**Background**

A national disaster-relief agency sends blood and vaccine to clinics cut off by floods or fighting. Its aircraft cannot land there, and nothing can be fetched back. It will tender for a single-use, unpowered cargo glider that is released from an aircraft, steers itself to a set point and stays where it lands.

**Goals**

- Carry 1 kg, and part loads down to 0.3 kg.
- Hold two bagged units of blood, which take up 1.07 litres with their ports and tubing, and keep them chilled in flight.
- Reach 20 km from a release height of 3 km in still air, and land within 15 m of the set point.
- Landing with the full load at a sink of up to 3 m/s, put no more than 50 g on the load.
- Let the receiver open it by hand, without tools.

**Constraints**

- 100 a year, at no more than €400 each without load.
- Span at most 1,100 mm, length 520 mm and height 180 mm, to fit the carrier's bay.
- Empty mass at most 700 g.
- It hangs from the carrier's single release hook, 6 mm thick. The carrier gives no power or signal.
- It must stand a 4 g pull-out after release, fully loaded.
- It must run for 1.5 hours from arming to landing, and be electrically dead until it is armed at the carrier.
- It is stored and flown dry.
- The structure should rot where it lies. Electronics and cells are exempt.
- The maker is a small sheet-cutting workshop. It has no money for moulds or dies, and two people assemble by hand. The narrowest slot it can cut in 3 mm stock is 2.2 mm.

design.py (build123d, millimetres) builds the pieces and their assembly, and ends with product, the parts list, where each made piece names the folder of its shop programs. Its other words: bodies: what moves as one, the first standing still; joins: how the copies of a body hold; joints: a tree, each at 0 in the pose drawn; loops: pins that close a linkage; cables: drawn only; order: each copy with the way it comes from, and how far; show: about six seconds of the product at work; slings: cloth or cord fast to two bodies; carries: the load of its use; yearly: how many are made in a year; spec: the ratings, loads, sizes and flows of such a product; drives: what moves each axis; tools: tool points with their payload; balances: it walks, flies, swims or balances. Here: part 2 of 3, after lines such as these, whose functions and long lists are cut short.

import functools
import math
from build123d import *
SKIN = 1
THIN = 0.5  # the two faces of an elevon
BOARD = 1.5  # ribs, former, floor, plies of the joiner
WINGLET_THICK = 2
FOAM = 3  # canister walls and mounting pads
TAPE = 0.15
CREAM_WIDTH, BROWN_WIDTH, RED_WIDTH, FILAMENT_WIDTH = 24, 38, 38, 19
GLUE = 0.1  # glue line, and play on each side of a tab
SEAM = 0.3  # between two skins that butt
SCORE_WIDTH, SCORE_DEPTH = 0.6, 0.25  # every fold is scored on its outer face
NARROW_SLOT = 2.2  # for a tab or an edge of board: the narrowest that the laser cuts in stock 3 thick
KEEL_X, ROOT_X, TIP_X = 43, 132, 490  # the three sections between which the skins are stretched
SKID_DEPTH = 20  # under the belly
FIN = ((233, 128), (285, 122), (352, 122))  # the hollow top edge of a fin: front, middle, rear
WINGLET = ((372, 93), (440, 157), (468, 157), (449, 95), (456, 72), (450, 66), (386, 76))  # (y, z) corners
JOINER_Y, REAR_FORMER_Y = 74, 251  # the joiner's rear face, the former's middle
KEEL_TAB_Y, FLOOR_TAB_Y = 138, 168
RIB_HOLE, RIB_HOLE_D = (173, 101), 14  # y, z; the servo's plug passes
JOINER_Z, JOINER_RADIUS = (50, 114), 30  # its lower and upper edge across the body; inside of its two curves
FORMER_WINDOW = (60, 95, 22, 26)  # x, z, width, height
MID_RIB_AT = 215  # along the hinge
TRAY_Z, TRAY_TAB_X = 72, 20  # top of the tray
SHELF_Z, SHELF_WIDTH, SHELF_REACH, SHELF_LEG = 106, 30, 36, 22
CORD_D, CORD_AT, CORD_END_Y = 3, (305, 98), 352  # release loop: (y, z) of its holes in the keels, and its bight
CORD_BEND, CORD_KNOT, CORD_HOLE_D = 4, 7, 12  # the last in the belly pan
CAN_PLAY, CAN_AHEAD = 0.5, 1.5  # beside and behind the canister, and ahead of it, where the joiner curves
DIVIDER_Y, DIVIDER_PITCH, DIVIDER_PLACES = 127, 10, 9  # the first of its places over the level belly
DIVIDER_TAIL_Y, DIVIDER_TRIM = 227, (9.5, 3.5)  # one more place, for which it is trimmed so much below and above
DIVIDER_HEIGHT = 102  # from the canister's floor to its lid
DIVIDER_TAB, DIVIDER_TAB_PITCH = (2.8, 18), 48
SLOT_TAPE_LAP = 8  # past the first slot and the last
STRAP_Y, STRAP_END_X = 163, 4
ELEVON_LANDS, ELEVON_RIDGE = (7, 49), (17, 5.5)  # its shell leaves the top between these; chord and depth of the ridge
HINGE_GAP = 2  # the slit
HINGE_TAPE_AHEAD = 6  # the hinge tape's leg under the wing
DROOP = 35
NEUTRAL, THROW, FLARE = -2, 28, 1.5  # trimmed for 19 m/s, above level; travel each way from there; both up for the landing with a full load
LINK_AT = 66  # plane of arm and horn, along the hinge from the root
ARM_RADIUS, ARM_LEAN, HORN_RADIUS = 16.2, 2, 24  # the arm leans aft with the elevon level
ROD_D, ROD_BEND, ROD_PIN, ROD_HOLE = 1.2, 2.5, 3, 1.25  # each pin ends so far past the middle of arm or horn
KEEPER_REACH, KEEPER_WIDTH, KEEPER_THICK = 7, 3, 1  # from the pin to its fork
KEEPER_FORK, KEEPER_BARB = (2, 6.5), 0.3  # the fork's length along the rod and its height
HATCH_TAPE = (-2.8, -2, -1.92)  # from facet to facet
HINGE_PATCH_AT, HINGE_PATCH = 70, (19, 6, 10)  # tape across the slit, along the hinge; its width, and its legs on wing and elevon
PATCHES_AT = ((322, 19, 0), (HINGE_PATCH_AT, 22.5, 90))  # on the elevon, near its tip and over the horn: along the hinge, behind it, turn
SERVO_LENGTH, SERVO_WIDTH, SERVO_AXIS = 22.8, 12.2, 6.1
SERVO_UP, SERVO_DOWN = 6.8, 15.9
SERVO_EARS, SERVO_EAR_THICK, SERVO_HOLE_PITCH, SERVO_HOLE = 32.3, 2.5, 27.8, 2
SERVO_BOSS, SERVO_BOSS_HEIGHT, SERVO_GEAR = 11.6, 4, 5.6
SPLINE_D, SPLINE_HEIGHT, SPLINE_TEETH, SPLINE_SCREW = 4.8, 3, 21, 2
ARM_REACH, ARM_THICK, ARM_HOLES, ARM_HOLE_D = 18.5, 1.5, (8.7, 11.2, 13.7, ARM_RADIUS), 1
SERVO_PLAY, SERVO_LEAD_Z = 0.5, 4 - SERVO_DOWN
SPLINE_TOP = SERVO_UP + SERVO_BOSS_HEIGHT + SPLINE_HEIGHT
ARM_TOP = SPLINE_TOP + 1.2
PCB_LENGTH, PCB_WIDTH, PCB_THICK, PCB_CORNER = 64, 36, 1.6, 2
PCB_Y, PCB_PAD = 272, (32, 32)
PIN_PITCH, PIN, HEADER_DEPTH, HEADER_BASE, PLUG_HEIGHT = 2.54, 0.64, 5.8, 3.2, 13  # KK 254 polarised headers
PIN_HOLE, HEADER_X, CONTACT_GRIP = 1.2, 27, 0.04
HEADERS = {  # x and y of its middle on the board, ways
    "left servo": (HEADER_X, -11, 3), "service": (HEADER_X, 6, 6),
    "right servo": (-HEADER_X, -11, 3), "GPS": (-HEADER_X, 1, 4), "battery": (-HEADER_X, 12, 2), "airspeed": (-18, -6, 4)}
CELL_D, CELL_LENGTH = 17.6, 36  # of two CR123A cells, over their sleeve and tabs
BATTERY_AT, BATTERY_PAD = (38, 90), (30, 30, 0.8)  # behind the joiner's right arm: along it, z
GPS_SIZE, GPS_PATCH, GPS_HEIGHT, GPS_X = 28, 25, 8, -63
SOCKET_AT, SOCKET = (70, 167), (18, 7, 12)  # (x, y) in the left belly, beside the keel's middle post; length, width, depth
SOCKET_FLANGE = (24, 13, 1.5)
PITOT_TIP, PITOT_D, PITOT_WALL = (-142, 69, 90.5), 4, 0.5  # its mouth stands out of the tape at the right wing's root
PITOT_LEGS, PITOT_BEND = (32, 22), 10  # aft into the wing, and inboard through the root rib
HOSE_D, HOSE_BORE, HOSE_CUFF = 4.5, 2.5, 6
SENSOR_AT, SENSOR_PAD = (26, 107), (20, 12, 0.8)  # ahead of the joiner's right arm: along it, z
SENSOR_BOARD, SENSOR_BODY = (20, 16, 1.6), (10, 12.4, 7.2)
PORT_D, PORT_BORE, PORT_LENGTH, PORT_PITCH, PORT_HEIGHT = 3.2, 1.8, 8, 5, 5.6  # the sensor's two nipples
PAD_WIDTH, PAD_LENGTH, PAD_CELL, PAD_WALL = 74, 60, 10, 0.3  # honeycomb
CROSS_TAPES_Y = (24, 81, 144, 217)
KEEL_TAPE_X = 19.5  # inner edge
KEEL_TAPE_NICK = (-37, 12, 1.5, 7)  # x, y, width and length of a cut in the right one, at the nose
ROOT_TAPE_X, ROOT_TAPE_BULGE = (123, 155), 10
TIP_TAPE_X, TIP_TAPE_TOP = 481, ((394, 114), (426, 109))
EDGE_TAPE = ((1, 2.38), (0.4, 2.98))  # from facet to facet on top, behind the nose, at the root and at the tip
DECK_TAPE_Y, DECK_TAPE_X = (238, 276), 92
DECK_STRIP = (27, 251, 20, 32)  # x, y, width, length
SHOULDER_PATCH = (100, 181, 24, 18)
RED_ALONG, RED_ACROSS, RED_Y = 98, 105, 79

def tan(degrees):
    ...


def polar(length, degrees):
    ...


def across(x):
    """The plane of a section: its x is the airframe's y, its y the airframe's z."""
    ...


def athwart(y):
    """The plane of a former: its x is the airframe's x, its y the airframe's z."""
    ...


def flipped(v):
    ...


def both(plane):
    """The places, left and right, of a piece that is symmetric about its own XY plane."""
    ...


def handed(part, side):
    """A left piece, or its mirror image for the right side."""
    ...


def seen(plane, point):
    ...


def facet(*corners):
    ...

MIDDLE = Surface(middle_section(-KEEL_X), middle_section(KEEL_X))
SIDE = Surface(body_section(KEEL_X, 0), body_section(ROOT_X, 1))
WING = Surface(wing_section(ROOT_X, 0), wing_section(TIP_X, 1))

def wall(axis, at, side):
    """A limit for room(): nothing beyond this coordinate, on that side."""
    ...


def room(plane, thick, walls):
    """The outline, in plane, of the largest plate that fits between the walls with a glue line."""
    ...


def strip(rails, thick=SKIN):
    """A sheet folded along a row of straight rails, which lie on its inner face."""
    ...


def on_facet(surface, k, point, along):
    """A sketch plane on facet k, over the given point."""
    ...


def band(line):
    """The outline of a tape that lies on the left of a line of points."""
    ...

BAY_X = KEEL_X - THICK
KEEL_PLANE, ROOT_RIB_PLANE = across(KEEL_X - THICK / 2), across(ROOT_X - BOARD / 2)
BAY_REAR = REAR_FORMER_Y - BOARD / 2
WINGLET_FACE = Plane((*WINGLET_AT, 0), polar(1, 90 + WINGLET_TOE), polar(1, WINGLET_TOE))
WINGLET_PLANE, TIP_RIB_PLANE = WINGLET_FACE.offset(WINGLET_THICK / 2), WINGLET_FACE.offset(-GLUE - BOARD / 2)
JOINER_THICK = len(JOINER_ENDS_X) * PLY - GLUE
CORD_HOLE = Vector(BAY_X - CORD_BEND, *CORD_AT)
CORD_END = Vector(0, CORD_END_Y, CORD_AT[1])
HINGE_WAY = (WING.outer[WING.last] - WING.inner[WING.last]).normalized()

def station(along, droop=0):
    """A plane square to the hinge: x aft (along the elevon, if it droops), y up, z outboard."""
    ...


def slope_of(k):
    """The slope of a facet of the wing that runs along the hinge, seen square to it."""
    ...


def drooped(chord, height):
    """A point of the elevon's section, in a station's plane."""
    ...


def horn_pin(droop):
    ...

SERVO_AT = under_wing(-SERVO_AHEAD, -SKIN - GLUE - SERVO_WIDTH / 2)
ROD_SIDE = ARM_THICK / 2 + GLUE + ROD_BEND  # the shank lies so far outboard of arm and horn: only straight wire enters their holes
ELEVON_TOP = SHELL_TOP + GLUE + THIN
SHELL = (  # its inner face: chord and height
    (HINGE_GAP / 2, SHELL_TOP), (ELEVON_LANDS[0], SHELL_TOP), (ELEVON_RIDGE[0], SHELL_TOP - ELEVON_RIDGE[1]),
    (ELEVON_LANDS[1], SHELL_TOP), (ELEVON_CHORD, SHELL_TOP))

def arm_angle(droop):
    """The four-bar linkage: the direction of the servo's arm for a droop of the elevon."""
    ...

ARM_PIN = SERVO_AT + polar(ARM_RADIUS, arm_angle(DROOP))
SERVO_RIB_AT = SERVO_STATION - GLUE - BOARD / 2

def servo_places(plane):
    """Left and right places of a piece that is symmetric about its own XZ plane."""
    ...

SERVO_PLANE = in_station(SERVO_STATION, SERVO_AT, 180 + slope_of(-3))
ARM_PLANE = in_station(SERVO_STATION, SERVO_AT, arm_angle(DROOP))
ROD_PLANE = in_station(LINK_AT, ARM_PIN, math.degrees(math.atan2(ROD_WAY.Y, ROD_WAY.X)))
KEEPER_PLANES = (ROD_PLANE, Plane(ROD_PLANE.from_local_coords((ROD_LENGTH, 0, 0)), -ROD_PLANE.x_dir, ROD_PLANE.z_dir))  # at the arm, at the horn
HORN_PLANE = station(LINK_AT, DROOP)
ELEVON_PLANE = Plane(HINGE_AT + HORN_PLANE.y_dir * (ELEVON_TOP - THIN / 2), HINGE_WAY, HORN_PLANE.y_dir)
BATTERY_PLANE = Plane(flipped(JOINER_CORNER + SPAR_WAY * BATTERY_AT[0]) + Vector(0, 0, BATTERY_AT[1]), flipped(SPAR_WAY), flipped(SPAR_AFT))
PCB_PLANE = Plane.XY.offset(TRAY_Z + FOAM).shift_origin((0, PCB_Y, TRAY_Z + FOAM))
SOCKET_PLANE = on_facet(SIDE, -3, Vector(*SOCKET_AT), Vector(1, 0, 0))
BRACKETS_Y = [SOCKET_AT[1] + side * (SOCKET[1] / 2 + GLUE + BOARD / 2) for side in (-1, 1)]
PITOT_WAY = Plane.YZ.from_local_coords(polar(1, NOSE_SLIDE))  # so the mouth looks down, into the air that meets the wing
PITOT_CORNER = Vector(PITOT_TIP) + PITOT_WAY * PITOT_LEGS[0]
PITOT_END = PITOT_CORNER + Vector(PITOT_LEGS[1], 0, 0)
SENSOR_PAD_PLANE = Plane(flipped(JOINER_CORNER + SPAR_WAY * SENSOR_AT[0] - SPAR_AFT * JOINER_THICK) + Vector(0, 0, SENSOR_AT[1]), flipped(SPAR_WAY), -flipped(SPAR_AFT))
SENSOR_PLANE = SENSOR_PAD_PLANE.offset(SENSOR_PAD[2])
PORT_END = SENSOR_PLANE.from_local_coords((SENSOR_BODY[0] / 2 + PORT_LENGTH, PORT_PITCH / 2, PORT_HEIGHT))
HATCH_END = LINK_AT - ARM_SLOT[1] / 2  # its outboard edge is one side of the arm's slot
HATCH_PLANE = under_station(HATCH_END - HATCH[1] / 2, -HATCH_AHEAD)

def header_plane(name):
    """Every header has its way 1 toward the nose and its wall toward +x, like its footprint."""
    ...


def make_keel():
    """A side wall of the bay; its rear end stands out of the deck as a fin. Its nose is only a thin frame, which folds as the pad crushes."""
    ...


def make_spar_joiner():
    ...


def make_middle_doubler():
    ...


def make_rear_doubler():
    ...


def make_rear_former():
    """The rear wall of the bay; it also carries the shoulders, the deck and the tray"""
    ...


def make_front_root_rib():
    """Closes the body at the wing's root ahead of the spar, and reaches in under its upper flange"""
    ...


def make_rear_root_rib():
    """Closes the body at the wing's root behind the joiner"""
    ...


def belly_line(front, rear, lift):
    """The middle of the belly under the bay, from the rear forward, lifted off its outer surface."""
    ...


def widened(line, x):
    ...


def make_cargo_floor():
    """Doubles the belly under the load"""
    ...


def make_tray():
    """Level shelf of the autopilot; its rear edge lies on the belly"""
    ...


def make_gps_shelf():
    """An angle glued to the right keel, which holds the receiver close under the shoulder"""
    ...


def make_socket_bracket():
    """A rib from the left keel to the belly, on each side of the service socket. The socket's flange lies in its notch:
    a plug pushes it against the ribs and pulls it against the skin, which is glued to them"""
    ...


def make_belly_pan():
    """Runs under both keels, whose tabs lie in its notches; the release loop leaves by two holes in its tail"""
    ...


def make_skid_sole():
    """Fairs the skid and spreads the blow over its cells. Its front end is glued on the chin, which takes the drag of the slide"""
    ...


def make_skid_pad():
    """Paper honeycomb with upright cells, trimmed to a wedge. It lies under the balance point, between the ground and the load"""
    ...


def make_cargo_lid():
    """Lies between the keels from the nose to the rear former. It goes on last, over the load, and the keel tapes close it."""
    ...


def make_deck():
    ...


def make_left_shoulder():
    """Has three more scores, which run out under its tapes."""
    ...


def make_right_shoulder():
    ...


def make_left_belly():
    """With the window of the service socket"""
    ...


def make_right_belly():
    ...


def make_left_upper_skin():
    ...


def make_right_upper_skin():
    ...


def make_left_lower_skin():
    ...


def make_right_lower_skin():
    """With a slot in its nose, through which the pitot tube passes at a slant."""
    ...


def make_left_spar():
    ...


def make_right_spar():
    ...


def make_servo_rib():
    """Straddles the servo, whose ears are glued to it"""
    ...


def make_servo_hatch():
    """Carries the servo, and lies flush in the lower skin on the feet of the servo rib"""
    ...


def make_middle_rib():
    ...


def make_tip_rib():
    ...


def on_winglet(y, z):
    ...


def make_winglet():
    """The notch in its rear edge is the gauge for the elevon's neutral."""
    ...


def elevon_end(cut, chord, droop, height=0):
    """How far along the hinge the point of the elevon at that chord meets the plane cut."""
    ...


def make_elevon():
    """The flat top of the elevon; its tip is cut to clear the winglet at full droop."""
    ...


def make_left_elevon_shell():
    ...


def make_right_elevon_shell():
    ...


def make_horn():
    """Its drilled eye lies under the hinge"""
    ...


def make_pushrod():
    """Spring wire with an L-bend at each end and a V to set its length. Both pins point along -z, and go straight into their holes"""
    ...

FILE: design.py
def make_rod_keeper():
    """Goes over the pin behind arm or horn, and its fork snaps on the rod's shank"""
    back = -ARM_THICK / 2 - GLUE - KEEPER_THICK
    length, height = KEEPER_FORK
    seat, mouth, top = ROD_HOLE / 2, ROD_D / 2 - KEEPER_BARB, back + height
    jaw = ((seat, back + KEEPER_THICK), (seat, ROD_SIDE + seat / 2), (mouth, ROD_SIDE + seat), (seat, top))
    with BuildPart() as keeper:
        with BuildSketch(Plane.XY.offset(back)):
            with Locations((KEEPER_REACH / 2, 0)):
                SlotCenterToCenter(KEEPER_REACH, KEEPER_WIDTH)
            Circle(seat, mode=Mode.SUBTRACT)
        extrude(amount=KEEPER_THICK)
        with BuildSketch(across(KEEPER_REACH - length)):
            with Locations((0, back)):
                Rectangle(KEEPER_WIDTH, height, align=(Align.CENTER, Align.MIN))
            Polygon(*jaw, *[(-y, z) for y, z in jaw[::-1]], align=None, mode=Mode.SUBTRACT)
        extrude(amount=length)
    return keeper.part


def make_servo_case():
    middle = SERVO_AXIS - SERVO_LENGTH / 2
    with BuildPart() as case:
        with BuildSketch(Plane.XY.offset(-SERVO_DOWN)):
            with Locations((middle, 0)):
                RectangleRounded(SERVO_LENGTH, SERVO_WIDTH, 0.6)
        extrude(amount=SERVO_DOWN + SERVO_UP)
        with BuildSketch():
            with Locations((middle, 0)):
                RectangleRounded(SERVO_EARS, SERVO_WIDTH, 1)
                with GridLocations(SERVO_HOLE_PITCH, 0, 2, 1):
                    Circle(SERVO_HOLE / 2, mode=Mode.SUBTRACT)
        extrude(amount=SERVO_EAR_THICK)
        with BuildSketch(Plane.XY.offset(SERVO_UP)):
            Circle(SERVO_BOSS / 2)
            with Locations((-SERVO_BOSS / 2 - 0.8, 0)):
                Circle(SERVO_GEAR / 2)
        extrude(amount=SERVO_BOSS_HEIGHT)
        with Locations((0, 0, SERVO_UP + SERVO_BOSS_HEIGHT)):
            Hole(SPLINE_D / 2 + 0.2, 2)
        with Locations((SERVO_AXIS, 0, SERVO_LEAD_Z)):  # the lead leaves here
            Box(3, 3.9, 1.7, mode=Mode.SUBTRACT)
    return case.part


def make_servo_output():
    with BuildPart() as output:
        with Locations((0, 0, SPLINE_TOP)):
            Cylinder(SPLINE_D / 2, SPLINE_HEIGHT + 2, align=(Align.CENTER, Align.CENTER, Align.MAX))
            with PolarLocations(SPLINE_D / 2, SPLINE_TEETH):
                Box(0.5, 0.3, 2 * SPLINE_HEIGHT - 0.8, mode=Mode.SUBTRACT)
            Hole(SPLINE_SCREW / 2, SPLINE_HEIGHT + 1)
    return output.part


def make_servo_arm():
    """Single arm on the 21-tooth spline; the rod's hole is drilled to size."""
    hub = SPLINE_HEIGHT + 0.7
    with BuildPart() as arm:
        with BuildSketch(Plane.XY.offset(ARM_TOP - hub)):
            Circle(SPLINE_D / 2 + 1.2)
        extrude(amount=hub)
        with BuildSketch(Plane.XY.offset(ARM_TOP - ARM_THICK)):
            Polygon((0, -2.6), (ARM_REACH - 1.6, -1.6), (ARM_REACH - 1.6, 1.6), (0, 2.6), align=None)
            with Locations((ARM_REACH - 1.6, 0)):
                Circle(1.6)
            for radius in ARM_HOLES:
                with Locations((radius, 0)):
                    Circle((ROD_HOLE if radius == ARM_RADIUS else ARM_HOLE_D) / 2, mode=Mode.SUBTRACT)
        extrude(amount=ARM_THICK)
        with BuildSketch(Plane.XY.offset(ARM_TOP - hub)):
            Circle(SPLINE_D / 2 + 0.03)
            with PolarLocations(SPLINE_D / 2, SPLINE_TEETH):
                Rectangle(0.4, 0.24, mode=Mode.SUBTRACT)
        extrude(amount=SPLINE_HEIGHT - 0.5, mode=Mode.SUBTRACT)
        with Locations((0, 0, ARM_TOP)):
            Hole(SPLINE_SCREW / 2 + 0.1)
    return arm.part


def make_arm_screw():
    """ISO 7045 M2 x 4, put in with a drop of thread lock."""
    with BuildPart() as screw:
        Cylinder(SPLINE_SCREW, 0.8 * SPLINE_SCREW, align=(Align.CENTER, Align.CENTER, Align.MIN))
        fillet(screw.edges().sort_by(Axis.Z)[-1], 0.8)
        Cylinder(SPLINE_SCREW / 2, 2 * SPLINE_SCREW, align=(Align.CENTER, Align.CENTER, Align.MAX))
        with BuildSketch(Plane.XY.offset(0.8 * SPLINE_SCREW)):
            Rectangle(2, 0.4)
            Rectangle(0.4, 2)
        extrude(amount=-1, mode=Mode.SUBTRACT)
    return screw.part


# ---------------------------------------------------------------- insulated canister
CAN_X, CAN_FRONT, CAN_REAR = BAY_X - CAN_PLAY, JOINER_Y + CAN_AHEAD, BAY_REAR - CAN_PLAY
CAN_BOTTOM, CAN_CEILING = -SKIN - GLUE - BOARD - TAPE, -SKIN - 2 * GLUE - FOAM  # off the outer surface
DIVIDER_MIDDLE = SKID_DEPTH - CAN_BOTTOM + FOAM + GLUE + DIVIDER_HEIGHT / 2
DIVIDERS_Y = [*[DIVIDER_Y + k * DIVIDER_PITCH for k in range(DIVIDER_PLACES)], DIVIDER_TAIL_Y]
DIVIDER_WIDTH = 2 * (CAN_X - FOAM - GLUE)
TRIM_LINES = [[Vector(side * DIVIDER_WIDTH / 2, way * (DIVIDER_HEIGHT / 2 - trim), BOARD / 2) for side in (-1, 1)] for way, trim in zip((-1, 1), DIVIDER_TRIM)]


def make_canister_wrap():
    """Rear, bottom and front in one strip, which follows the belly"""
    line = belly_line(CAN_FRONT + FOAM, CAN_REAR - FOAM, CAN_BOTTOM - FOAM)
    rear, front = (Vector(0, p.Y, MIDDLE.point(k, 0, y, CAN_CEILING).Z) for p, k, y in ((line[0], 4, CAN_REAR), (line[-1], 1, CAN_FRONT)))
    return strip(widened([rear, *line, front], CAN_X - FOAM - GLUE), FOAM)


def make_canister_side():
    """With two rows of slots for the divider, which tapes close from outside"""
    ends = [wall(Axis.Y, CAN_FRONT - GLUE, -1), wall(Axis.Y, CAN_REAR + GLUE, 1)]
    with BuildPart() as side:
        with BuildSketch() as outline:
            Polygon(*room(across(0), FOAM, [*MIDDLE.walls(1, 5, CAN_CEILING + GLUE / 2), *MIDDLE.walls(-4, -1, CAN_BOTTOM + GLUE), *ends]), align=None)
            fillet(outline.vertices().filter_by_position(Axis.Y, 0, DIVIDER_MIDDLE), 2 * FOAM)
            with Locations(*[(y, DIVIDER_MIDDLE) for y in DIVIDERS_Y]):
                with GridLocations(0, DIVIDER_TAB_PITCH, 1, 2):
                    Rectangle(NARROW_SLOT, DIVIDER_TAB[1] + 2 * GLUE, mode=Mode.SUBTRACT)
        extrude(amount=FOAM / 2, both=True)
    return side.part


def make_canister_lid():
    """Follows the dome; the strap's ends and the cargo lid hold it shut"""
    line = [MIDDLE.point(1, 0, CAN_FRONT + SKIN / 2, CAN_CEILING), *[MIDDLE.spot(k, across(0), CAN_CEILING) for k in (2, 3, 4)], MIDDLE.point(4, 0, CAN_REAR - SKIN, CAN_CEILING)]
    return strip(widened(line, CAN_X), FOAM)


def make_divider():
    """The load lies against the canister's front wall, and this shuts the whole section behind it. It is bowed between the fingers,
    and its tabs spring into the slots. For the last place it is cut along its two scores; for a full canister it comes out"""
    with BuildPart() as divider:
        with BuildSketch():
            RectangleRounded(DIVIDER_WIDTH, DIVIDER_HEIGHT, BOARD)
            with GridLocations(0, DIVIDER_TAB_PITCH, 1, 2):
                RectangleRounded(DIVIDER_WIDTH + 2 * DIVIDER_TAB[0], DIVIDER_TAB[1], SKIN)
        extrude(amount=BOARD / 2, both=True)
        with Locations(*[(a + b) / 2 for a, b in TRIM_LINES]):
            Box(DIVIDER_WIDTH, SCORE_WIDTH, 2 * SCORE_DEPTH, mode=Mode.SUBTRACT)
    return divider.part


def make_slot_tape():
    with BuildPart() as tape:
        Box(DIVIDER_TAIL_Y - DIVIDER_Y + 2 * SLOT_TAPE_LAP, CREAM_WIDTH, TAPE)
    return tape.part


def make_canister_strap():
    """A sling under the load. Its ends are stuck on the canister's lid, with their tips doubled over: the canister is lifted by them"""
    sections = []
    for y in (STRAP_Y - FILAMENT_WIDTH / 2, STRAP_Y + FILAMENT_WIDTH / 2):
        top, bottom = MIDDLE.point(3, 0, y, CAN_CEILING + FOAM).Z, MIDDLE.point(-3, 0, y, CAN_BOTTOM).Z
        left = [Vector(STRAP_END_X, top), Vector(CAN_X + TAPE, top), Vector(CAN_X + TAPE, bottom)]
        sections.append(facet(*[athwart(y).from_local_coords(p) for p in band([*left, *[flipped(p) for p in left[::-1]]])]))
    return laid(sections)


# ---------------------------------------------------------------- electrics and padding
def pins(ways):
    return GridLocations(PIN_PITCH, 0, ways, 1)


def make_autopilot_board():
    with BuildPart() as board:
        with BuildSketch():
            RectangleRounded(PCB_LENGTH, PCB_WIDTH, PCB_CORNER)
            for x, y, ways in HEADERS.values():
                with Locations((x, y)):
                    with GridLocations(0, PIN_PITCH, 1, ways):
                        Circle(PIN_HOLE / 2, mode=Mode.SUBTRACT)
        extrude(amount=PCB_THICK)
    return board.part


def make_header(ways):
    """KK 254 header: its back wall lets the plug in one way round only."""
    with BuildPart() as header:
        with BuildSketch():
            Rectangle(ways * PIN_PITCH, HEADER_DEPTH)
        extrude(amount=HEADER_BASE)
        with BuildSketch():
            with Locations((0, HEADER_DEPTH / 2)):
                Rectangle((ways - 1) * PIN_PITCH, 0.8, align=(Align.CENTER, Align.MAX))
        extrude(amount=HEADER_BASE + 8.5)
        with BuildSketch(Plane.XY.offset(-HEADER_BASE)):
            with pins(ways):
                Rectangle(PIN, PIN)
        extrude(amount=2 * HEADER_BASE + 7.5)
    return header.part


def make_plug(ways):
    """KK 254 crimp housing with its two polarising ribs."""
    with BuildPart() as plug:
        with BuildSketch(Plane.XY.offset(HEADER_BASE)):
            with Locations((0, HEADER_DEPTH / 2 - 0.8)):
                Rectangle(ways * PIN_PITCH + 0.6, 4.8, align=(Align.CENTER, Align.MAX))
                with GridLocations(ways * PIN_PITCH - 0.2, 0, 2, 1):
                    Rectangle(0.8, 1.6)
        extrude(amount=PLUG_HEIGHT)
        with BuildSketch(Plane.XY.offset(HEADER_BASE)):
            with pins(ways):
                Rectangle(PIN - CONTACT_GRIP, PIN - CONTACT_GRIP)
        extrude(amount=8, mode=Mode.SUBTRACT)
    return plug.part


def make_foam_tape(length, width, thick=FOAM):
    with BuildPart() as pad:
        Box(length, width, thick, align=(Align.CENTER, Align.CENTER, Align.MIN))
    return pad.part


def make_battery():
    """Its two cells lie side by side along x, with their flat side on z = 0."""
    with BuildPart() as battery:
        with BuildSketch(Plane.YZ):
            with Locations((0, CELL_D / 2)):
                SlotOverall(2 * CELL_D, CELL_D)
        extrude(amount=CELL_LENGTH / 2, both=True)
        fillet(battery.faces().filter_by(Axis.X).edges(), 1)
    return battery.part


def make_gps_receiver():
    with BuildPart() as gps:
        with BuildSketch():
            RectangleRounded(GPS_SIZE, GPS_SIZE, 1)
        extrude(amount=GPS_HEIGHT / 2)
        with BuildSketch(Plane.XY.offset(GPS_HEIGHT / 2)):  # ceramic patch, face up
            RectangleRounded(GPS_PATCH, GPS_PATCH, 3)
        extrude(amount=GPS_HEIGHT / 2)
    return gps.part


def socket_mouth(grip=0):
    """The plug's outline: one cut corner keys it."""
    with BuildSketch() as mouth:
        Rectangle(SOCKET[0] - 2 + grip, SOCKET[1] - 2 + grip)
        chamfer(mouth.vertices().sort_by(Axis((0, 0, 0), (1, 1, 0)))[-1], 1.5)
    return mouth.sketch


def make_service_socket():
    """Flush with the belly; its flange is shut in between the skin and the two brackets."""
    length, width, depth = SOCKET
    with BuildPart() as socket:
        Box(length, width, depth, align=(Align.CENTER, Align.CENTER, Align.MAX))
        with Locations((0, 0, -SKIN)):
            Box(*SOCKET_FLANGE, align=(Align.CENTER, Align.CENTER, Align.MAX))
        extrude(socket_mouth(), amount=-depth * 2 / 3, mode=Mode.SUBTRACT)
    return socket.part


def make_arming_plug():
    length, width, depth = SOCKET
    with BuildPart() as plug:
        extrude(socket_mouth(CONTACT_GRIP), amount=-depth * 2 / 3)
        with BuildSketch():
            RectangleRounded(length, width, 2)
        extrude(amount=depth / 2)
    return plug.part


def make_pitot_tube():
    """Takes the air's total pressure at the leading edge; it is glued in the root rib, and its front end lies in a slot of the wing's nose."""
    with BuildPart() as tube:
        with BuildLine() as path:
            FilletPolyline(PITOT_TIP, PITOT_CORNER, PITOT_END, radius=PITOT_BEND)
        with BuildSketch(Plane(PITOT_TIP, z_dir=PITOT_WAY)):
            Circle(PITOT_D / 2)
            Circle(PITOT_D / 2 - PITOT_WALL, mode=Mode.SUBTRACT)
        sweep(path=path.wire())
    return tube.part


def make_pitot_hose():
    """Its ends are stretched over the tube and over the sensor's lower nipple"""
    ends = ((Plane(PITOT_END, z_dir=(1, 0, 0)), PITOT_D), (Plane(PORT_END, z_dir=SENSOR_PLANE.x_dir), PORT_D))
    wall_thick = (HOSE_D - HOSE_BORE) / 2
    starts = [plane.offset(wall_thick) for plane, _ in ends]
    with BuildPart() as hose:
        with BuildLine() as path:
            Spline(starts[0].origin, starts[1].origin, tangents=(starts[0].z_dir, -starts[1].z_dir))
        with BuildSketch(starts[0]):
            Circle(HOSE_D / 2)
            Circle(HOSE_BORE / 2, mode=Mode.SUBTRACT)
        sweep(path=path.wire())
        for plane, diameter in ends:
            with Locations(plane.offset(wall_thick)):
                Cylinder(diameter / 2 + wall_thick, HOSE_CUFF + wall_thick, align=(Align.CENTER, Align.CENTER, Align.MAX))
                Cylinder(HOSE_BORE / 2, wall_thick, align=(Align.CENTER, Align.CENTER, Align.MAX), mode=Mode.SUBTRACT)
            with Locations(plane):
                Cylinder((diameter - CONTACT_GRIP) / 2, HOSE_CUFF, align=(Align.CENTER, Align.CENTER, Align.MAX), mode=Mode.SUBTRACT)
    return hose.part


def make_airspeed_sensor():
    """One nipple takes the pitot hose; the other is open to the still air in the body"""
    with BuildPart() as sensor:
        Box(*SENSOR_BOARD, align=(Align.CENTER, Align.CENTER, Align.MIN))
        with Locations((0, 0, SENSOR_BOARD[2])):
            Box(*SENSOR_BODY, align=(Align.CENTER, Align.CENTER, Align.MIN))
        with BuildSketch(across(SENSOR_BODY[0] / 2)):
            with Locations(*[(side * PORT_PITCH / 2, PORT_HEIGHT) for side in (1, -1)]):
                Circle(PORT_D / 2)
                Circle(PORT_BORE / 2, mode=Mode.SUBTRACT)
        extrude(amount=PORT_LENGTH)
    return sensor.part


def make_crush_pad():
    """Paper honeycomb, with its cells along the line of impact, trimmed to fill the nose. It stands on the joiner, with the load right behind"""
    back = JOINER_Y - JOINER_THICK
    profile = room(across(0), 0, [*MIDDLE.walls(-2, 2), wall(Axis.Y, back, 1), wall(Axis.Y, back - PAD_LENGTH, -1), wall(Axis.Z, JOINER_Z[1], 1)])
    with BuildPart() as pad:
        with BuildSketch(across(0)):
            Polygon(*profile, align=None)
        extrude(amount=PAD_WIDTH / 2, both=True)
        with BuildSketch(athwart(back)):
            with Locations((0, sum(JOINER_Z) / 2)):
                with HexLocations(PAD_CELL / 2, 11, 8):
                    RegularPolygon((PAD_CELL - PAD_WALL) / 2, 6, major_radius=False)
        extrude(amount=PAD_LENGTH, mode=Mode.SUBTRACT)
    return pad.part


def make_release_loop():
    """A cord, knotted outside each keel. The glider hangs nose down by it from its carrier's hook"""
    knot = Vector(KEEL_X + CORD_KNOT / 2, *CORD_AT)
    with BuildPart() as loop:
        with BuildLine() as path:
            FilletPolyline(knot, CORD_HOLE, CORD_END, flipped(CORD_HOLE), flipped(knot), radius=CORD_BEND)
        with BuildSketch(Plane(knot, z_dir=(1, 0, 0))):
            Circle(CORD_D / 2)
        sweep(path=path.wire())
        with Locations(knot, flipped(knot)):
            Sphere(CORD_KNOT / 2, rotation=(0, 90, 0))
    return loop.part


# ---------------------------------------------------------------- tapes, cut from the roll and rubbed down
def tape_section(spots, layer):
    """The thin outline of a tape in the given layer; spots(lift) gives its line at a height over the skin."""
    return facet(*spots(layer * TAPE), *spots((layer + 1) * TAPE)[::-1])


def on_body(x, creases, layer):
    """A tape's section at x, ahead of the fins; between the keels it is the keel's own."""
    cut = across(max(abs(x), KEEL_X))
    return tape_section(lambda lift: [Vector(x, p.Y, p.Z) for p in (SIDE.spot(u, cut, lift) for u in creases)], layer)


def on_surface(surface, cut, creases, layer):
    return tape_section(lambda lift: [surface.spot(u, cut, lift) for u in creases], layer)


def laid(sections, plan=None):
    """A tape through its sections, cut off square at the plan's rectangle (x, y, width, length)."""
    with BuildPart() as tape:
        loft(sections, ruled=True)
        if plan:
            with BuildSketch():
                with Locations(plan[:2]):
                    Rectangle(*plan[2:])
            extrude(amount=WINGLET[1][1], mode=Mode.INTERSECT)
    return tape.part


def top_tape(x, y, width, length, layer, creases=range(6)):
    """A strip on the dome of the body."""
    edges = (x - width / 2, x + width / 2)
    stations = sorted({*edges, *(s for s in (-KEEL_X, KEEL_X) if edges[0] < s < edges[1])})
    return laid([on_body(s, creases, layer) for s in stations], (x, y, width + 2, length))


def make_cross_tape(k):
    """Over a fold of the lid; it ends under the keel tapes, so that the lid comes away alone."""
    return top_tape(0, CROSS_TAPES_Y[k], 2 * (BAY_X - SEAM), CREAM_WIDTH, 0)


def make_shoulder_tape(k, side):
    """In line with a cross tape, from under the keel tape to under the root tape."""
    inner, outer = KEEL_X + SEAM, ROOT_TAPE_X[0] + 4
    return handed(top_tape((inner + outer) / 2, CROSS_TAPES_Y[k], outer - inner, CREAM_WIDTH, 0), side)


def make_nose_tape():
    return laid([on_body(x, (-0.7, 0, 0.62), 0) for x in (-KEEL_X, KEEL_X)])


def make_keel_tape(side):
    """Seals the lid to the shoulder, from under the nose to the fin. Its end under the nose is left dry."""
    with BuildPart() as tape:
        add(handed(top_tape(KEEL_TAPE_X + BROWN_WIDTH / 2, 0, BROWN_WIDTH, 2 * FIN[0][0] - SEAM, 1, (-0.8, 0, 1, 2, 3, 4, 5)), side))
        if side < 0:
            with BuildSketch(on_facet(MIDDLE, 0, Vector(*KEEL_TAPE_NICK[:2]), Vector(1, 0, 0))):
                Rectangle(*KEEL_TAPE_NICK[2:])
            extrude(amount=SKIN, mode=Mode.SUBTRACT)
    return tape.part


def make_belly_tape(side):
    """Over the seam under the keel"""
    return handed(laid([on_body(KEEL_X + x, (-4.95, -4, -3, -2, -1.05), 0) for x in (-CREAM_WIDTH / 2, 0, CREAM_WIDTH / 2)]), side)


def make_root_tape(side):
    """Wound round the joint of body and wing; it bridges the step in the leading edge. The pitot tube pierces the right one."""
    pairs = ((-3.6, -2.5), (-3, -2), (-2, -1), (-1, -0.5), (0, 0), (1, 1), (2, 2), (3, 3), (3.55, 4), (4, 5), (5, 5.4), (7, 5.8))
    body, wing = zip(*pairs)

    def between(lift):
        line = [WING.spot(v, across((ROOT_X + ROOT_TAPE_X[1]) / 2), lift) for v in wing]
        return [p - Vector(0, ROOT_TAPE_BULGE * (-1 <= v <= 0), 0) for p, v in zip(line, wing)]

    sections = [on_body(ROOT_TAPE_X[0], body, 1), on_body(ROOT_X, body, 1), tape_section(between, 1), on_surface(WING, across(ROOT_TAPE_X[1]), wing, 1)]
    with BuildPart() as tape:
        add(handed(laid(sections), side))
        if side < 0:
            with BuildSketch(Plane(PITOT_TIP, z_dir=PITOT_WAY)):
                Circle(PITOT_D / 2 + GLUE)
            extrude(amount=PITOT_LEGS[0], mode=Mode.SUBTRACT)
    return tape.part


def make_edge_tape(side):
    """Over the seam of the wing's two skins."""
    cuts = (across(ROOT_TAPE_X[1] - 4), across(TIP_TAPE_X + 4))
    return handed(laid([on_surface(WING, cut, (first - 0.03, 1, 2, last), 0) for cut, (first, last) in zip(cuts, EDGE_TAPE)]), side)


def make_tip_tape(side):
    """From the wing's top up the inside of the winglet."""
    creases = (0.1, 1, 2, 3, 4, 5, 5.6)
    foot = [seen(WINGLET_FACE, WING.spot(u, WINGLET_FACE, 1.5 * TAPE)) for u in creases[1:]]
    with BuildPart() as tape:
        add(laid([on_surface(WING, cut, creases, 1) for cut in (across(TIP_TAPE_X), WINGLET_FACE)]))
        with BuildSketch(WINGLET_FACE):
            Polygon(*foot, *[on_winglet(*corner) for corner in TIP_TAPE_TOP[::-1]], align=None)
        extrude(amount=-TAPE)
    return handed(tape.part, side)


def make_hatch_tape(side):
    """Covers the servo's hatch and three of its seams"""
    return handed(laid([on_surface(WING, station(along), HATCH_TAPE, 0) for along in (HATCH_END - BROWN_WIDTH, HATCH_END - SEAM)]), side)


def make_winglet_tape():
    """Covers the tab on the outside of the winglet."""
    with BuildPart() as tape:
        with BuildSketch():
            Polygon(*[on_winglet(*corner) for corner in (WINGLET[0], WINGLET[-1], (TIP_TAPE_TOP[1][0], WINGLET[-1][1] - 4), *TIP_TAPE_TOP[::-1])], align=None)
        extrude(amount=TAPE / 2, both=True)
    return tape.part


def deck_tape(x, y, width, length, layer):
    return laid([on_surface(MIDDLE, across(x + s * width / 2), (4, 5, 6), layer) for s in (-1, 1)], (x, y, width + 2, length))


def make_deck_tape():
    """Over the seam of lid and deck."""
    return deck_tape(0, sum(DECK_TAPE_Y) / 2, 2 * (BAY_X - SEAM), DECK_TAPE_Y[1] - DECK_TAPE_Y[0], 0)


def make_deck_strip():
    return deck_tape(0, *DECK_STRIP[1:], 1)


def make_side_deck_tape(side):
    return handed(top_tape((KEEL_X + SEAM + DECK_TAPE_X) / 2, FIN[0][0] + CREAM_WIDTH / 2, DECK_TAPE_X - KEEL_X - SEAM, CREAM_WIDTH, 0), side)


def make_red_tape_along():
    return top_tape(0, RED_Y, RED_WIDTH, RED_ALONG, 2)


def make_red_tape_across():
    return top_tape(0, RED_Y, RED_ACROSS, RED_WIDTH - 4, 3)


def make_tape_patch():
    with BuildPart() as patch:
        Box(*SHOULDER_PATCH[2:], TAPE)
    return patch.part

def make_hinge_tape():
    """The elevon's hinge: one strip under the slit"""
    length = elevon_end(WINGLET_FACE, 0, 0) - 2 * HINGE_TAPE_AHEAD
    slope = (Vector(*SHELL[2]) - Vector(*SHELL[1])).normalized()
    bend = Vector(ELEVON_LANDS[0] - THIN * tan(slope.get_angle(Vector(1, 0)) / 2), TAPE / 2)
    end = bend + slope * (FILAMENT_WIDTH - HINGE_TAPE_AHEAD - bend.X)
    wing_up = polar(TAPE / 2, 90 + slope_of(-4))
    line = [drooped(end.X, end.Y), drooped(bend.X, bend.Y), (wing_up + drooped(0, TAPE / 2)) / 2, polar(HINGE_TAPE_AHEAD, 180 + slope_of(-4)) + wing_up]
    with BuildPart() as tape:
        with BuildSketch():
            Polygon(*band(line), align=None)
        extrude(amount=length / 2, both=True)
    return tape.part


def make_hinge_patch():
    """Crosses the slit on top, where the rod pulls. It is taut at full droop, and folds up as the elevon rises."""
    width, on_wing, on_elevon = HINGE_PATCH
    edge = Vector(*seen(station(0), WING.spot(WING.last, station(0))))
    line = [edge + polar(on_wing, 180 + slope_of(WING.last - 1)), edge, drooped(HINGE_GAP / 2, ELEVON_TOP), drooped(on_elevon, ELEVON_TOP)]
    with BuildPart() as tape:
        with BuildSketch():
            Polygon(*band(line), align=None)
        extrude(amount=width / 2, both=True)
    return tape.part


if __name__ == "__main__":
    keel, winglet, tip_rib, hatch = make_keel(), make_winglet(), make_tip_rib(), make_servo_hatch()
    front_root_rib, rear_root_rib = make_front_root_rib(), make_rear_root_rib()
    servo_rib, middle_rib, elevon, horn, pushrod = make_servo_rib(), make_middle_rib(), make_elevon(), make_horn(), make_pushrod()
    case, output, arm, arm_screw = make_servo_case(), make_servo_output(), make_servo_arm(), make_arm_screw()
    canister_side, hinge_tape, winglet_tape, deck_strip, patch = make_canister_side(), make_hinge_tape(), make_winglet_tape(), make_deck_strip(), make_tape_patch()
    servo_header, servo_plug, hinge_patch = make_header(3), make_plug(3), make_hinge_patch()
    bracket, keeper, slot_tape = make_socket_bracket(), make_rod_keeper(), make_slot_tape()
    slot_rows = [Plane((CAN_X + TAPE / 2, (DIVIDER_Y + DIVIDER_TAIL_Y) / 2, DIVIDER_MIDDLE + way * DIVIDER_TAB_PITCH / 2), (0, 1, 0), (1, 0, 0)) for way in (-1, 1)]
    shoulder_patch = on_facet(SIDE, 3, Vector(*SHOULDER_PATCH[:2]), Vector(1, 0, 0)).offset(TAPE / 2)
    elevon_patches = [Plane(ELEVON_PLANE.location * Location((along, behind, (THIN + TAPE) / 2), turn)) for along, behind, turn in PATCHES_AT]
    assembly = Compound(children=[
        Location() * make_spar_joiner(),  # Spar joiner-1
        Location() * make_middle_doubler(),  # Middle doubler-1
        Location() * make_rear_doubler(),  # Rear doubler-1
        athwart(REAR_FORMER_Y).location * make_rear_former(),  # Rear former-1
        *[place * keel for place in both(KEEL_PLANE)],  # Keel
        *[place * front_root_rib for place in both(ROOT_RIB_PLANE)],  # Front root rib
        *[place * rear_root_rib for place in both(ROOT_RIB_PLANE)],  # Rear root rib
        Location() * make_cargo_floor(),  # Cargo floor-1
        Pos(0, REAR_FORMER_Y, TRAY_Z - BOARD / 2) * make_tray(),  # Tray-1
        Pos(-KEEL_X - GLUE, FLOOR_TAB_Y, SHELF_Z) * make_gps_shelf(),  # GPS shelf-1
        *[athwart(y).location * bracket for y in BRACKETS_Y],  # Socket bracket
        Location() * make_belly_pan(),  # Belly pan-1
        Location() * make_skid_pad(),  # Skid pad-1
        Location() * make_skid_sole(),  # Skid sole-1
        Location() * make_left_belly(),  # Left belly-1
        Location() * make_right_belly(),  # Right belly-1
        Location() * make_left_shoulder(),  # Left shoulder-1
        Location() * make_right_shoulder(),  # Right shoulder-1
        Location() * make_deck(),  # Deck-1
        Location() * make_cargo_lid(),  # Cargo lid-1
        Location() * make_left_lower_skin(),  # Left lower skin-1
        Location() * make_right_lower_skin(),  # Right lower skin-1
        Location() * make_left_upper_skin(),  # Left upper skin-1
        Location() * make_right_upper_skin(),  # Right upper skin-1
        Location() * make_left_spar(),  # Left spar-1
        Location() * make_right_spar(),  # Right spar-1
        *[place * servo_rib for place in both(station(SERVO_RIB_AT))],  # Servo rib
        *[place * middle_rib for place in both(station(MID_RIB_AT))],  # Middle rib
        *[place * tip_rib for place in both(TIP_RIB_PLANE)],  # Tip rib
        *[place * hatch for place in both(HATCH_PLANE.offset(-SKIN / 2))],  # Servo hatch
        *[place * winglet for place in both(WINGLET_PLANE)],  # Winglet
        *[place * elevon for place in both(ELEVON_PLANE)],  # Elevon
        Location() * make_left_elevon_shell(),  # Left elevon shell-1
        Location() * make_right_elevon_shell(),  # Right elevon shell-1
        *[place * horn for place in both(HORN_PLANE)],  # Horn
        *[place * pushrod for place in servo_places(ROD_PLANE)],  # Pushrod
        *[place * keeper for plane in KEEPER_PLANES for place in servo_places(plane)],  # Rod keeper
        *[place * case for place in servo_places(SERVO_PLANE)],  # Servo case
        *[place * output for place in servo_places(ARM_PLANE)],  # Servo output
        *[place * arm for place in servo_places(ARM_PLANE)],  # Servo arm
        *[place * arm_screw for place in servo_places(ARM_PLANE.offset(ARM_TOP))],  # Arm screw
        Location() * make_canister_wrap(),  # Canister wrap-1
        *[place * canister_side for place in both(across(CAN_X - FOAM / 2))],  # Canister side
        Location() * make_canister_lid(),  # Canister lid-1
        athwart(DIVIDERS_Y[DIVIDER_PLACES // 2]).location * Pos(0, DIVIDER_MIDDLE) * make_divider(),  # Divider-1
        *[place * slot_tape for plane in slot_rows for place in both(plane)],  # Slot tape
        Location() * make_canister_strap(),  # Canister strap-1
        Location() * make_crush_pad(),  # Crush pad-1
        Location() * make_release_loop(),  # Release loop-1
        BATTERY_PLANE.location * make_foam_tape(*BATTERY_PAD),  # Battery pad-1
        BATTERY_PLANE.offset(BATTERY_PAD[2]).location * make_battery(),  # Battery-1
        Pos(0, PCB_Y, TRAY_Z) * make_foam_tape(*PCB_PAD),  # Autopilot pad-1
        PCB_PLANE.location * make_autopilot_board(),  # Autopilot board-1
        *[header_plane(name).location * servo_header for name in ("left servo", "right servo")],  # Servo header
        *[header_plane(name).location * servo_plug for name in ("left servo", "right servo")],  # Servo plug
        header_plane("service").location * make_header(6),  # Service header-1
        header_plane("service").location * make_plug(6),  # Service plug-1
        header_plane("GPS").location * make_header(4),  # GPS header-1
        header_plane("GPS").location * make_plug(4),  # GPS plug-1
        header_plane("battery").location * make_header(2),  # Battery header-1
        header_plane("battery").location * make_plug(2),  # Battery plug-1
        header_plane("airspeed").location * make_header(4),  # Airspeed header-1
        header_plane("airspeed").location * make_plug(4),  # Airspeed plug-1
        SENSOR_PAD_PLANE.location * make_foam_tape(*SENSOR_PAD),  # Sensor pad-1
        SENSOR_PLANE.location * make_airspeed_sensor(),  # Airspeed sensor-1
        Location() * make_pitot_tube(),  # Pitot tube-1
        Location() * make_pitot_hose(),  # Pitot hose-1
        Pos(GPS_X, FLOOR_TAB_Y, SHELF_Z) * make_foam_tape(GPS_PATCH, GPS_PATCH),  # GPS pad-1
        Pos(GPS_X, FLOOR_TAB_Y, SHELF_Z + FOAM) * make_gps_receiver(),  # GPS receiver-1
        SOCKET_PLANE.location * make_service_socket(),  # Service socket-1
        SOCKET_PLANE.location * make_arming_plug(),  # Arming plug-1
        Location() * make_cross_tape(0),  # First cross tape-1
        Location() * make_cross_tape(1),  # Second cross tape-1
        Location() * make_cross_tape(2),  # Third cross tape-1
        Location() * make_cross_tape(3),  # Fourth cross tape-1
        Location() * make_shoulder_tape(0, 1),  # Left first tape-1
        Location() * make_shoulder_tape(0, -1),  # Right first tape-1
        Location() * make_shoulder_tape(1, 1),  # Left second tape-1
        Location() * make_shoulder_tape(1, -1),  # Right second tape-1
        Location() * make_shoulder_tape(2, 1),  # Left third tape-1
        Location() * make_shoulder_tape(2, -1),  # Right third tape-1
        Location() * make_shoulder_tape(3, 1),  # Left fourth tape-1
        Location() * make_shoulder_tape(3, -1),  # Right fourth tape-1
        Location() * make_nose_tape(),  # Nose tape-1
        Location() * make_keel_tape(1),  # Left keel tape-1
        Location() * make_keel_tape(-1),  # Right keel tape-1
        Location() * make_belly_tape(1),  # Left belly tape-1
        Location() * make_belly_tape(-1),  # Right belly tape-1
        Location() * make_root_tape(1),  # Left root tape-1
        Location() * make_root_tape(-1),  # Right root tape-1
        Location() * make_edge_tape(1),  # Left edge tape-1
        Location() * make_edge_tape(-1),  # Right edge tape-1
        Location() * make_tip_tape(1),  # Left tip tape-1
        Location() * make_tip_tape(-1),  # Right tip tape-1
        Location() * make_hatch_tape(1),  # Left hatch tape-1
        Location() * make_hatch_tape(-1),  # Right hatch tape-1
        *[place * winglet_tape for place in both(WINGLET_FACE.offset(WINGLET_THICK + TAPE / 2))],  # Winglet tape
        Location() * make_deck_tape(),  # Deck tape-1
        *[Pos(side * DECK_STRIP[0], 0, 0) * deck_strip for side in (1, -1)],  # Deck strip
        Location() * make_side_deck_tape(1),  # Left deck tape-1
        Location() * make_side_deck_tape(-1),  # Right deck tape-1
        Location() * make_red_tape_along(),  # Red tape along-1
        Location() * make_red_tape_across(),  # Red tape across-1
        *[place * patch for plane in (shoulder_patch, *elevon_patches) for place in both(plane)],  # Tape patch
        *[place * hinge_patch for place in both(station(HINGE_PATCH_AT))],  # Hinge patch
        *[place * hinge_tape for place in both(station(elevon_end(WINGLET_FACE, 0, 0) / 2))],  # Hinge tape
    ])

KRAFT, CREAM, BROWN, RED = "#aa7a52 card", "#dabd7c paper", "#a98e60 paper", "#c8242c paper"
CARD_PIECES = (
    "Spar joiner", "Middle doubler", "Rear doubler", "Rear former", "Keel", "Front root rib", "Rear root rib", "Cargo floor", "Tray", "GPS shelf", "Belly pan",
    "Left belly", "Right belly", "Left shoulder", "Right shoulder", "Deck", "Cargo lid", "Left lower skin", "Right lower skin", "Left upper skin", "Right upper skin",
    "Left spar", "Right spar", "Servo rib", "Middle rib", "Tip rib", "Servo hatch", "Winglet", "Elevon", "Left elevon shell", "Right elevon shell", "Divider",
    "Socket bracket", "Skid sole")
CROSS_TAPES = tuple(f"{nth} cross tape" for nth in ("First", "Second", "Third", "Fourth"))
SHOULDER_TAPES = tuple(f"{nth} tape" for nth in ("first", "second", "third", "fourth"))
SIDES = ((1, "Left", 1), (2, "Right", -1))  # copy number, name, sign of x
SERVO = "hobby servo micro 9 g, digital, dead band 2 us, plastic gears, 0.15 N m"
CONNECTORS = (("Servo", 3), ("Service", 6), ("GPS", 4), ("Battery", 2), ("Airspeed", 4))  # name, ways


def made(name, material, finish):
    return {"folder": name.lower().replace(" ", "_"), "material": material, "finish": finish}


def bought(what, material, finish, grams):
    return {"bought": what, "material": material, "finish": finish, "grams": grams}


def tape(what, finish, material="paper"):
    """A tape drawn narrower than its roll is trimmed, and one drawn wider is two lapped strips"""
    return {"bought": f"{what}, cut from the roll", "material": material, "finish": finish, "flexible": True}


def paired(*names):
    return [f"{hand} {name}" for name in names for _, hand, _ in SIDES]


def sided(v, side):
    return [round(side * v.X, 3), round(v.Y, 3), round(v.Z, 3)]


def glued(piece, *others):
    return [[piece, other, "glue"] for other in others]


pieces = {
    **{name: made(name, "card", KRAFT) for name in CARD_PIECES},
    **{name: made(name, "foam", "white foam") for name in ("Canister wrap", "Canister side", "Canister lid")},
    "Horn": made("Horn", "plywood", "plywood"),
    "Pushrod": made("Pushrod", "spring steel", "steel"),
    "Pitot tube": made("Pitot tube", "aluminium 6061-T4", "aluminium"),
    "Autopilot board": made("Autopilot board", "FR4", "green plastic"),
    "Servo case": bought(SERVO, "pa6, glass-filled", "blue plastic", 8.3),
    "Servo output": {**bought(SERVO, "brass", "brass", 0.69), "threads": [
        {"male": False, "d": SPLINE_SCREW, "pitch": 0.4, "from": [0, 0, SPLINE_TOP], "to": [0, 0, SPLINE_TOP - SPLINE_HEIGHT - 1]}]},
    "Servo arm": bought("single servo arm, 18.5 mm, for the 21-tooth 4.8 mm spline", "pom", "white plastic", 0.3),
    "Arm screw": {"bought": "ISO7045 M2x4"},
    "Rod keeper": bought("nylon snap keeper for the L-bend of a 1.2 mm pushrod", "PA6", "white plastic", 0.05),
    "Airspeed sensor": bought("differential pressure sensor module MS4525DO, 3.3 V 3 mA, I2C, with lead", "ceramic", "dark grey plastic", 3),
    "Pitot hose": {"bought": "silicone hose 2.5 x 4.5, cut from the reel", "material": "silicone", "finish": "clear", "tube": HOSE_D},
    "Battery": bought("lithium primary battery pack 2 x CR123A, 6 V 1.5 Ah, in a shrink sleeve, with PTC protection and lead", "PVC", "dark blue plastic", 36),
    "GPS receiver": bought("GPS receiver module 3.3 V 45 mA, UART, 25 mm patch antenna, with lead", "ceramic", "#c9b9a0 plastic", 12),
    "Crush pad": bought("paper honeycomb, 10 mm cells, 60 thick, cut to size", "paper", KRAFT, 8),
    "Skid pad": bought("paper honeycomb, 20 mm across flats, 40 thick, crushes at 0.11 MPa, cut to size", "paper", KRAFT, 2.2),
    "Release loop": bought("braided cotton cord 3 mm, breaks at 600 N, cut from the reel", "fabric", "#e8dfc8 fabric", 1),
    "Autopilot pad": bought("double-sided foam tape 3 mm, 32 x 32", "foam", "dark grey foam", 0.4),
    "Battery pad": bought("double-sided foam tape 0.8 mm, 30 x 30", "foam", "dark grey foam", 0.2),
    "GPS pad": bought("double-sided foam tape 3 mm, 25 x 25", "foam", "dark grey foam", 0.2),
    "Sensor pad": bought("double-sided foam tape 0.8 mm, 20 x 12", "foam", "dark grey foam", 0.05),
    "Service socket": bought("keyed panel socket, 6 ways, 2.54 mm pitch, 3 A, with lead", "PA6", "black plastic", 2),
    "Arming plug": bought("keyed shorting plug, 6 ways, 2.54 mm pitch, 3 A", "PA6", "red plastic", 1.5),
    **{f"{name} header": bought(f"KK 254 polarised pin header, {ways} ways, 4 A", "PA6", "white plastic", 0.15 * ways) for name, ways in CONNECTORS},
    **{f"{name} plug": bought(f"KK 254 crimp plug, {ways} ways, 4 A", "PA6", "ivory plastic", 0.2 * ways) for name, ways in CONNECTORS},
    **{name: tape("cream masking tape 24 mm", CREAM) for name in (*CROSS_TAPES, "Deck strip", "Slot tape", *paired("edge tape", "tip tape", *SHOULDER_TAPES))},
    **{name: tape("cream masking tape 36 mm", CREAM) for name in paired("root tape")},
    **{name: tape("brown kraft tape 38 mm", BROWN) for name in ("Deck tape", "Winglet tape", *paired("keel tape", "hatch tape"))},
    **{name: tape("brown kraft tape 24 mm", BROWN) for name in ("Nose tape", "Tape patch", *paired("belly tape", "deck tape"))},
    **{name: tape("red paper tape 38 mm", RED) for name in ("Red tape along", "Red tape across")},
    "Hinge tape": tape("filament hinge tape 19 mm", BROWN, "PET"),
    "Hinge patch": tape("brown cloth tape 19 mm", "#a98e60 fabric", "fabric"),
    "Canister strap": tape("filament tape 19 mm", CREAM, "PET"),
}

# ---------------------------------------------------------------- what holds it together
PLUGS = (("Servo", 1), ("Servo", 2), ("Service", 1), ("GPS", 1), ("Battery", 1), ("Airspeed", 1))
joins = [
    *glued("Middle doubler-1", "Spar joiner-1", "Rear doubler-1"),
    *glued("Belly pan-1", "Cargo floor-1", "Deck-1"),
    *glued("Rear former-1", "Tray-1", "Deck-1"),
    *glued("GPS shelf-1", "Keel-2", "GPS pad-1"),
    *glued("GPS receiver-1", "GPS pad-1"),
    *glued("Autopilot pad-1", "Tray-1", "Autopilot board-1"),
    *glued("Crush pad-1", "Spar joiner-1"),
    *glued("Battery pad-1", "Rear doubler-1", "Battery-1"),
    *glued("Skid pad-1", "Belly pan-1", "Skid sole-1"),
    *glued("Skid sole-1", "Belly pan-1"),
    *glued("Sensor pad-1", "Spar joiner-1", "Airspeed sensor-1"),
    *glued("Pitot tube-1", "Front root rib-2"),
    *[["Pitot hose-1", nipple, "press"] for nipple in ("Pitot tube-1", "Airspeed sensor-1")],
    *glued("Service socket-1", "Left belly-1"),
    *[join for n in (1, 2) for join in glued(f"Socket bracket-{n}", "Keel-1", "Left belly-1", "Service socket-1")],
    ["Arming plug-1", "Service socket-1", "press"],
    *[[f"{name} header-{n}", "Autopilot board-1", "solder"] for name, n in PLUGS],
    *[[f"{name} plug-{n}", f"{name} header-{n}", "press"] for name, n in PLUGS],
    *glued("Canister wrap-1", "Canister side-1", "Canister side-2"),
    *glued("Canister strap-1", "Canister wrap-1", "Canister lid-1"),
    *glued("Cargo lid-1", *[f"{name}-1" for name in CROSS_TAPES]),
    *glued("Nose tape-1", "Cargo lid-1", "Belly pan-1"),
    *glued("Deck tape-1", "Cargo lid-1", "Deck-1", "Deck strip-1", "Deck strip-2"),
    *glued("Red tape along-1", "Second cross tape-1", "Red tape across-1"),
]
for n, hand, _ in SIDES:
    lower, upper, belly, top, shell = (f"{hand} {name}-1" for name in ("lower skin", "upper skin", "belly", "shoulder", "elevon shell"))
    joins += [
        *glued(f"Keel-{n}", "Spar joiner-1", "Rear doubler-1", "Rear former-1", "Cargo floor-1", "Tray-1", "Belly pan-1", "Deck-1", belly, top),
        ["Release loop-1", f"Keel-{n}", "tie"],
        *glued(f"Front root rib-{n}", f"{hand} spar-1", belly, top, lower),
        *glued(f"Rear root rib-{n}", "Rear doubler-1", belly, top, lower, upper),
        *glued(top, belly),
        *glued("Spar joiner-1", f"{hand} spar-1", lower, upper),
        *glued("Rear former-1", belly, top),
        *glued(f"{hand} spar-1", lower, upper),
        *[join for rib in ("Servo rib", "Middle rib", "Tip rib") for join in glued(f"{rib}-{n}", lower, upper)],
        *glued(lower, upper),
        *glued(f"Servo case-{n}", f"Servo hatch-{n}", f"Servo rib-{n}"),  # hot glue, which a knife parts
        *glued(f"{hand} hatch tape-1", f"Servo hatch-{n}", lower),
        *glued(f"Winglet-{n}", f"Tip rib-{n}", lower, f"Winglet tape-{n}", f"{hand} tip tape-1"),
        *glued(f"{hand} tip tape-1", upper),
        *glued(f"{hand} edge tape-1", lower, upper),
        *glued(f"{hand} root tape-1", top, belly, lower, upper),
        *glued(f"{hand} keel tape-1", "Cargo lid-1", top),
        *glued(f"{hand} belly tape-1", "Belly pan-1", belly),
        *glued(top, f"{hand} deck tape-1", f"Tape patch-{n}", *[f"{hand} {name}-1" for name in SHOULDER_TAPES]),
        *glued(f"Hinge tape-{n}", lower, shell),
        *glued(f"Hinge patch-{n}", upper, f"Elevon-{n}"),
        *glued(f"Elevon-{n}", shell, f"Horn-{n}", f"Tape patch-{n + 2}", f"Tape patch-{n + 4}"),
        *glued(shell, f"Horn-{n}"),
        *[[f"Rod keeper-{k}", f"Pushrod-{n}", "snap"] for k in (n, n + 2)],
        *[join for k in (n, n + 2) for join in glued(f"Slot tape-{k}", f"Canister side-{n}", "Canister strap-1")],
    ]

# ---------------------------------------------------------------- motion
bodies, joints, loops, drives = {"frame": []}, [], [], []
LINK = station(LINK_AT)


def servo_at(droop):
    return math.trunc(2 * (arm_angle(droop) - arm_angle(DROOP))) / 2


for n, hand, side in SIDES:
    name, axis = hand.lower(), [round(v, 6) for v in (HINGE_WAY.X, side * HINGE_WAY.Y, side * HINGE_WAY.Z)]
    bodies[f"{name} arm"] = [f"Servo output-{n}", f"Servo arm-{n}", f"Arm screw-{n}"]
    bodies[f"{name} rod"] = [f"Pushrod-{n}", f"Rod keeper-{n}", f"Rod keeper-{n + 2}"]
    bodies[f"{name} elevon"] = [f"Elevon-{n}", f"{hand} elevon shell-1", f"Horn-{n}", f"Tape patch-{n + 2}", f"Tape patch-{n + 4}"]
    joints += [
        {"name": f"{name} servo", "type": "hinge", "on": "frame", "moves": f"{name} arm", "at": sided(LINK.from_local_coords(SERVO_AT), side), "axis": axis,
         "range": [servo_at(DROOP), servo_at(NEUTRAL - THROW)]},
        {"name": f"{name} rod", "type": "hinge", "on": f"{name} arm", "moves": f"{name} rod", "at": sided(LINK.from_local_coords(ARM_PIN), side), "axis": axis},
        {"name": f"{name} elevon", "type": "hinge", "on": "frame", "moves": f"{name} elevon", "at": sided(LINK.origin, side), "axis": axis,
         "range": [0, DROOP - NEUTRAL + THROW], "flexes": f"Hinge tape-{n}"},
    ]
    loops.append({"between": [f"{name} rod", f"{name} elevon"], "at": sided(LINK.from_local_coords(horn_pin(DROOP)), side), "axis": axis})
    drives.append({"joint": f"{name} servo", "by": [f"Servo case-{n}", f"Servo output-{n}"], "rated": 0.05, "peak": 0.15, "speed": 500, "brake": False})


def steer(left, right, seconds):
    """Both elevons, in degrees up from neutral."""
    return {"move": {"left servo": servo_at(NEUTRAL - left), "right servo": servo_at(NEUTRAL - right)}, "seconds": seconds}


show = [steer(0, 0, 0.8), steer(-THROW / 2, -THROW / 2, 0.8), steer(THROW, -THROW, 1.2), steer(-THROW, THROW, 1.6), steer(0, 0, 1), steer(FLARE, FLARE, 0.8)]


# ---------------------------------------------------------------- leads
def lead(d, colours, side, *places):
    """The cores of one lead on the left side, or mirrored. Each place is a point, a direction and, unless the cores lie level and touch, their pitch."""
    cores = []
    for k, colour in enumerate(colours):
        through = []
        for point, way, *pitch in places:
            way = Vector(way).normalized()
            step = Vector(pitch[0]) if pitch else Vector(0, 0, 1).cross(way).normalized() * d
            through.append(["frame", sided(Vector(point) + step * (k - (len(colours) - 1) / 2), side), sided(way, side)])
        cores.append({"d": d, "finish": f"{colour} plastic", "through": through})
    return cores


def from_plug(name, lane):
    """Up from a plug, out through the keel's rear window and forward through the rear former; lanes lie one over the other."""
    start = Vector(abs(HEADERS[name][0]), PCB_Y + HEADERS[name][1], TRAY_Z + FOAM + PCB_THICK + HEADER_BASE + PLUG_HEIGHT)
    x, y, z = FORMER_WINDOW[0] - 4 + 4 * lane, start.Y + 3 * (lane == 0), start.Z + 8 + 2 * lane
    return [(start, (0, 0, 1), (0, PIN_PITCH, 0)), ((BAY_X - 3, y, z), (1, 0, 0)), ((KEEL_X + 2, y, z), (1, 0, 0)), ((x, REAR_FORMER_Y, z), (0, -1, 0))]


def servo_lead(side):
    outlet, forward = SERVO_PLANE.from_local_coords((SERVO_AXIS - 1.5, 0, SERVO_LEAD_Z)), SERVO_PLANE.x_dir
    hole, upright = Vector(ROOT_RIB_PLANE.origin.X, *RIB_HOLE), SERVO_PLANE.y_dir * 1.1
    return lead(1.1, ("orange", "red", "brown"), side, *from_plug("left servo", 0), (hole - Vector(40, -20, 4), (1, -1, 0)), (hole, (1, 0, 0)),
                (outlet + forward * 12 - HINGE_WAY * 10, HINGE_WAY, upright), (outlet + forward * 3, -forward, upright), (outlet, -forward, upright))


socket_back, gps_edge = SOCKET_PLANE.from_local_coords((0, 0, -SOCKET[2])), Vector(-GPS_X, FLOOR_TAB_Y + GPS_SIZE / 2, SHELF_Z + FOAM + 2)
battery_end, upright = flipped(BATTERY_PLANE.from_local_coords((CELL_LENGTH / 2, 0, BATTERY_PAD[2] + CELL_D / 2))), Vector(0, 0, -1)
sensor_edge = flipped(SENSOR_PLANE.from_local_coords((-SENSOR_BODY[0] * 0.8, 0, SENSOR_BOARD[2])))
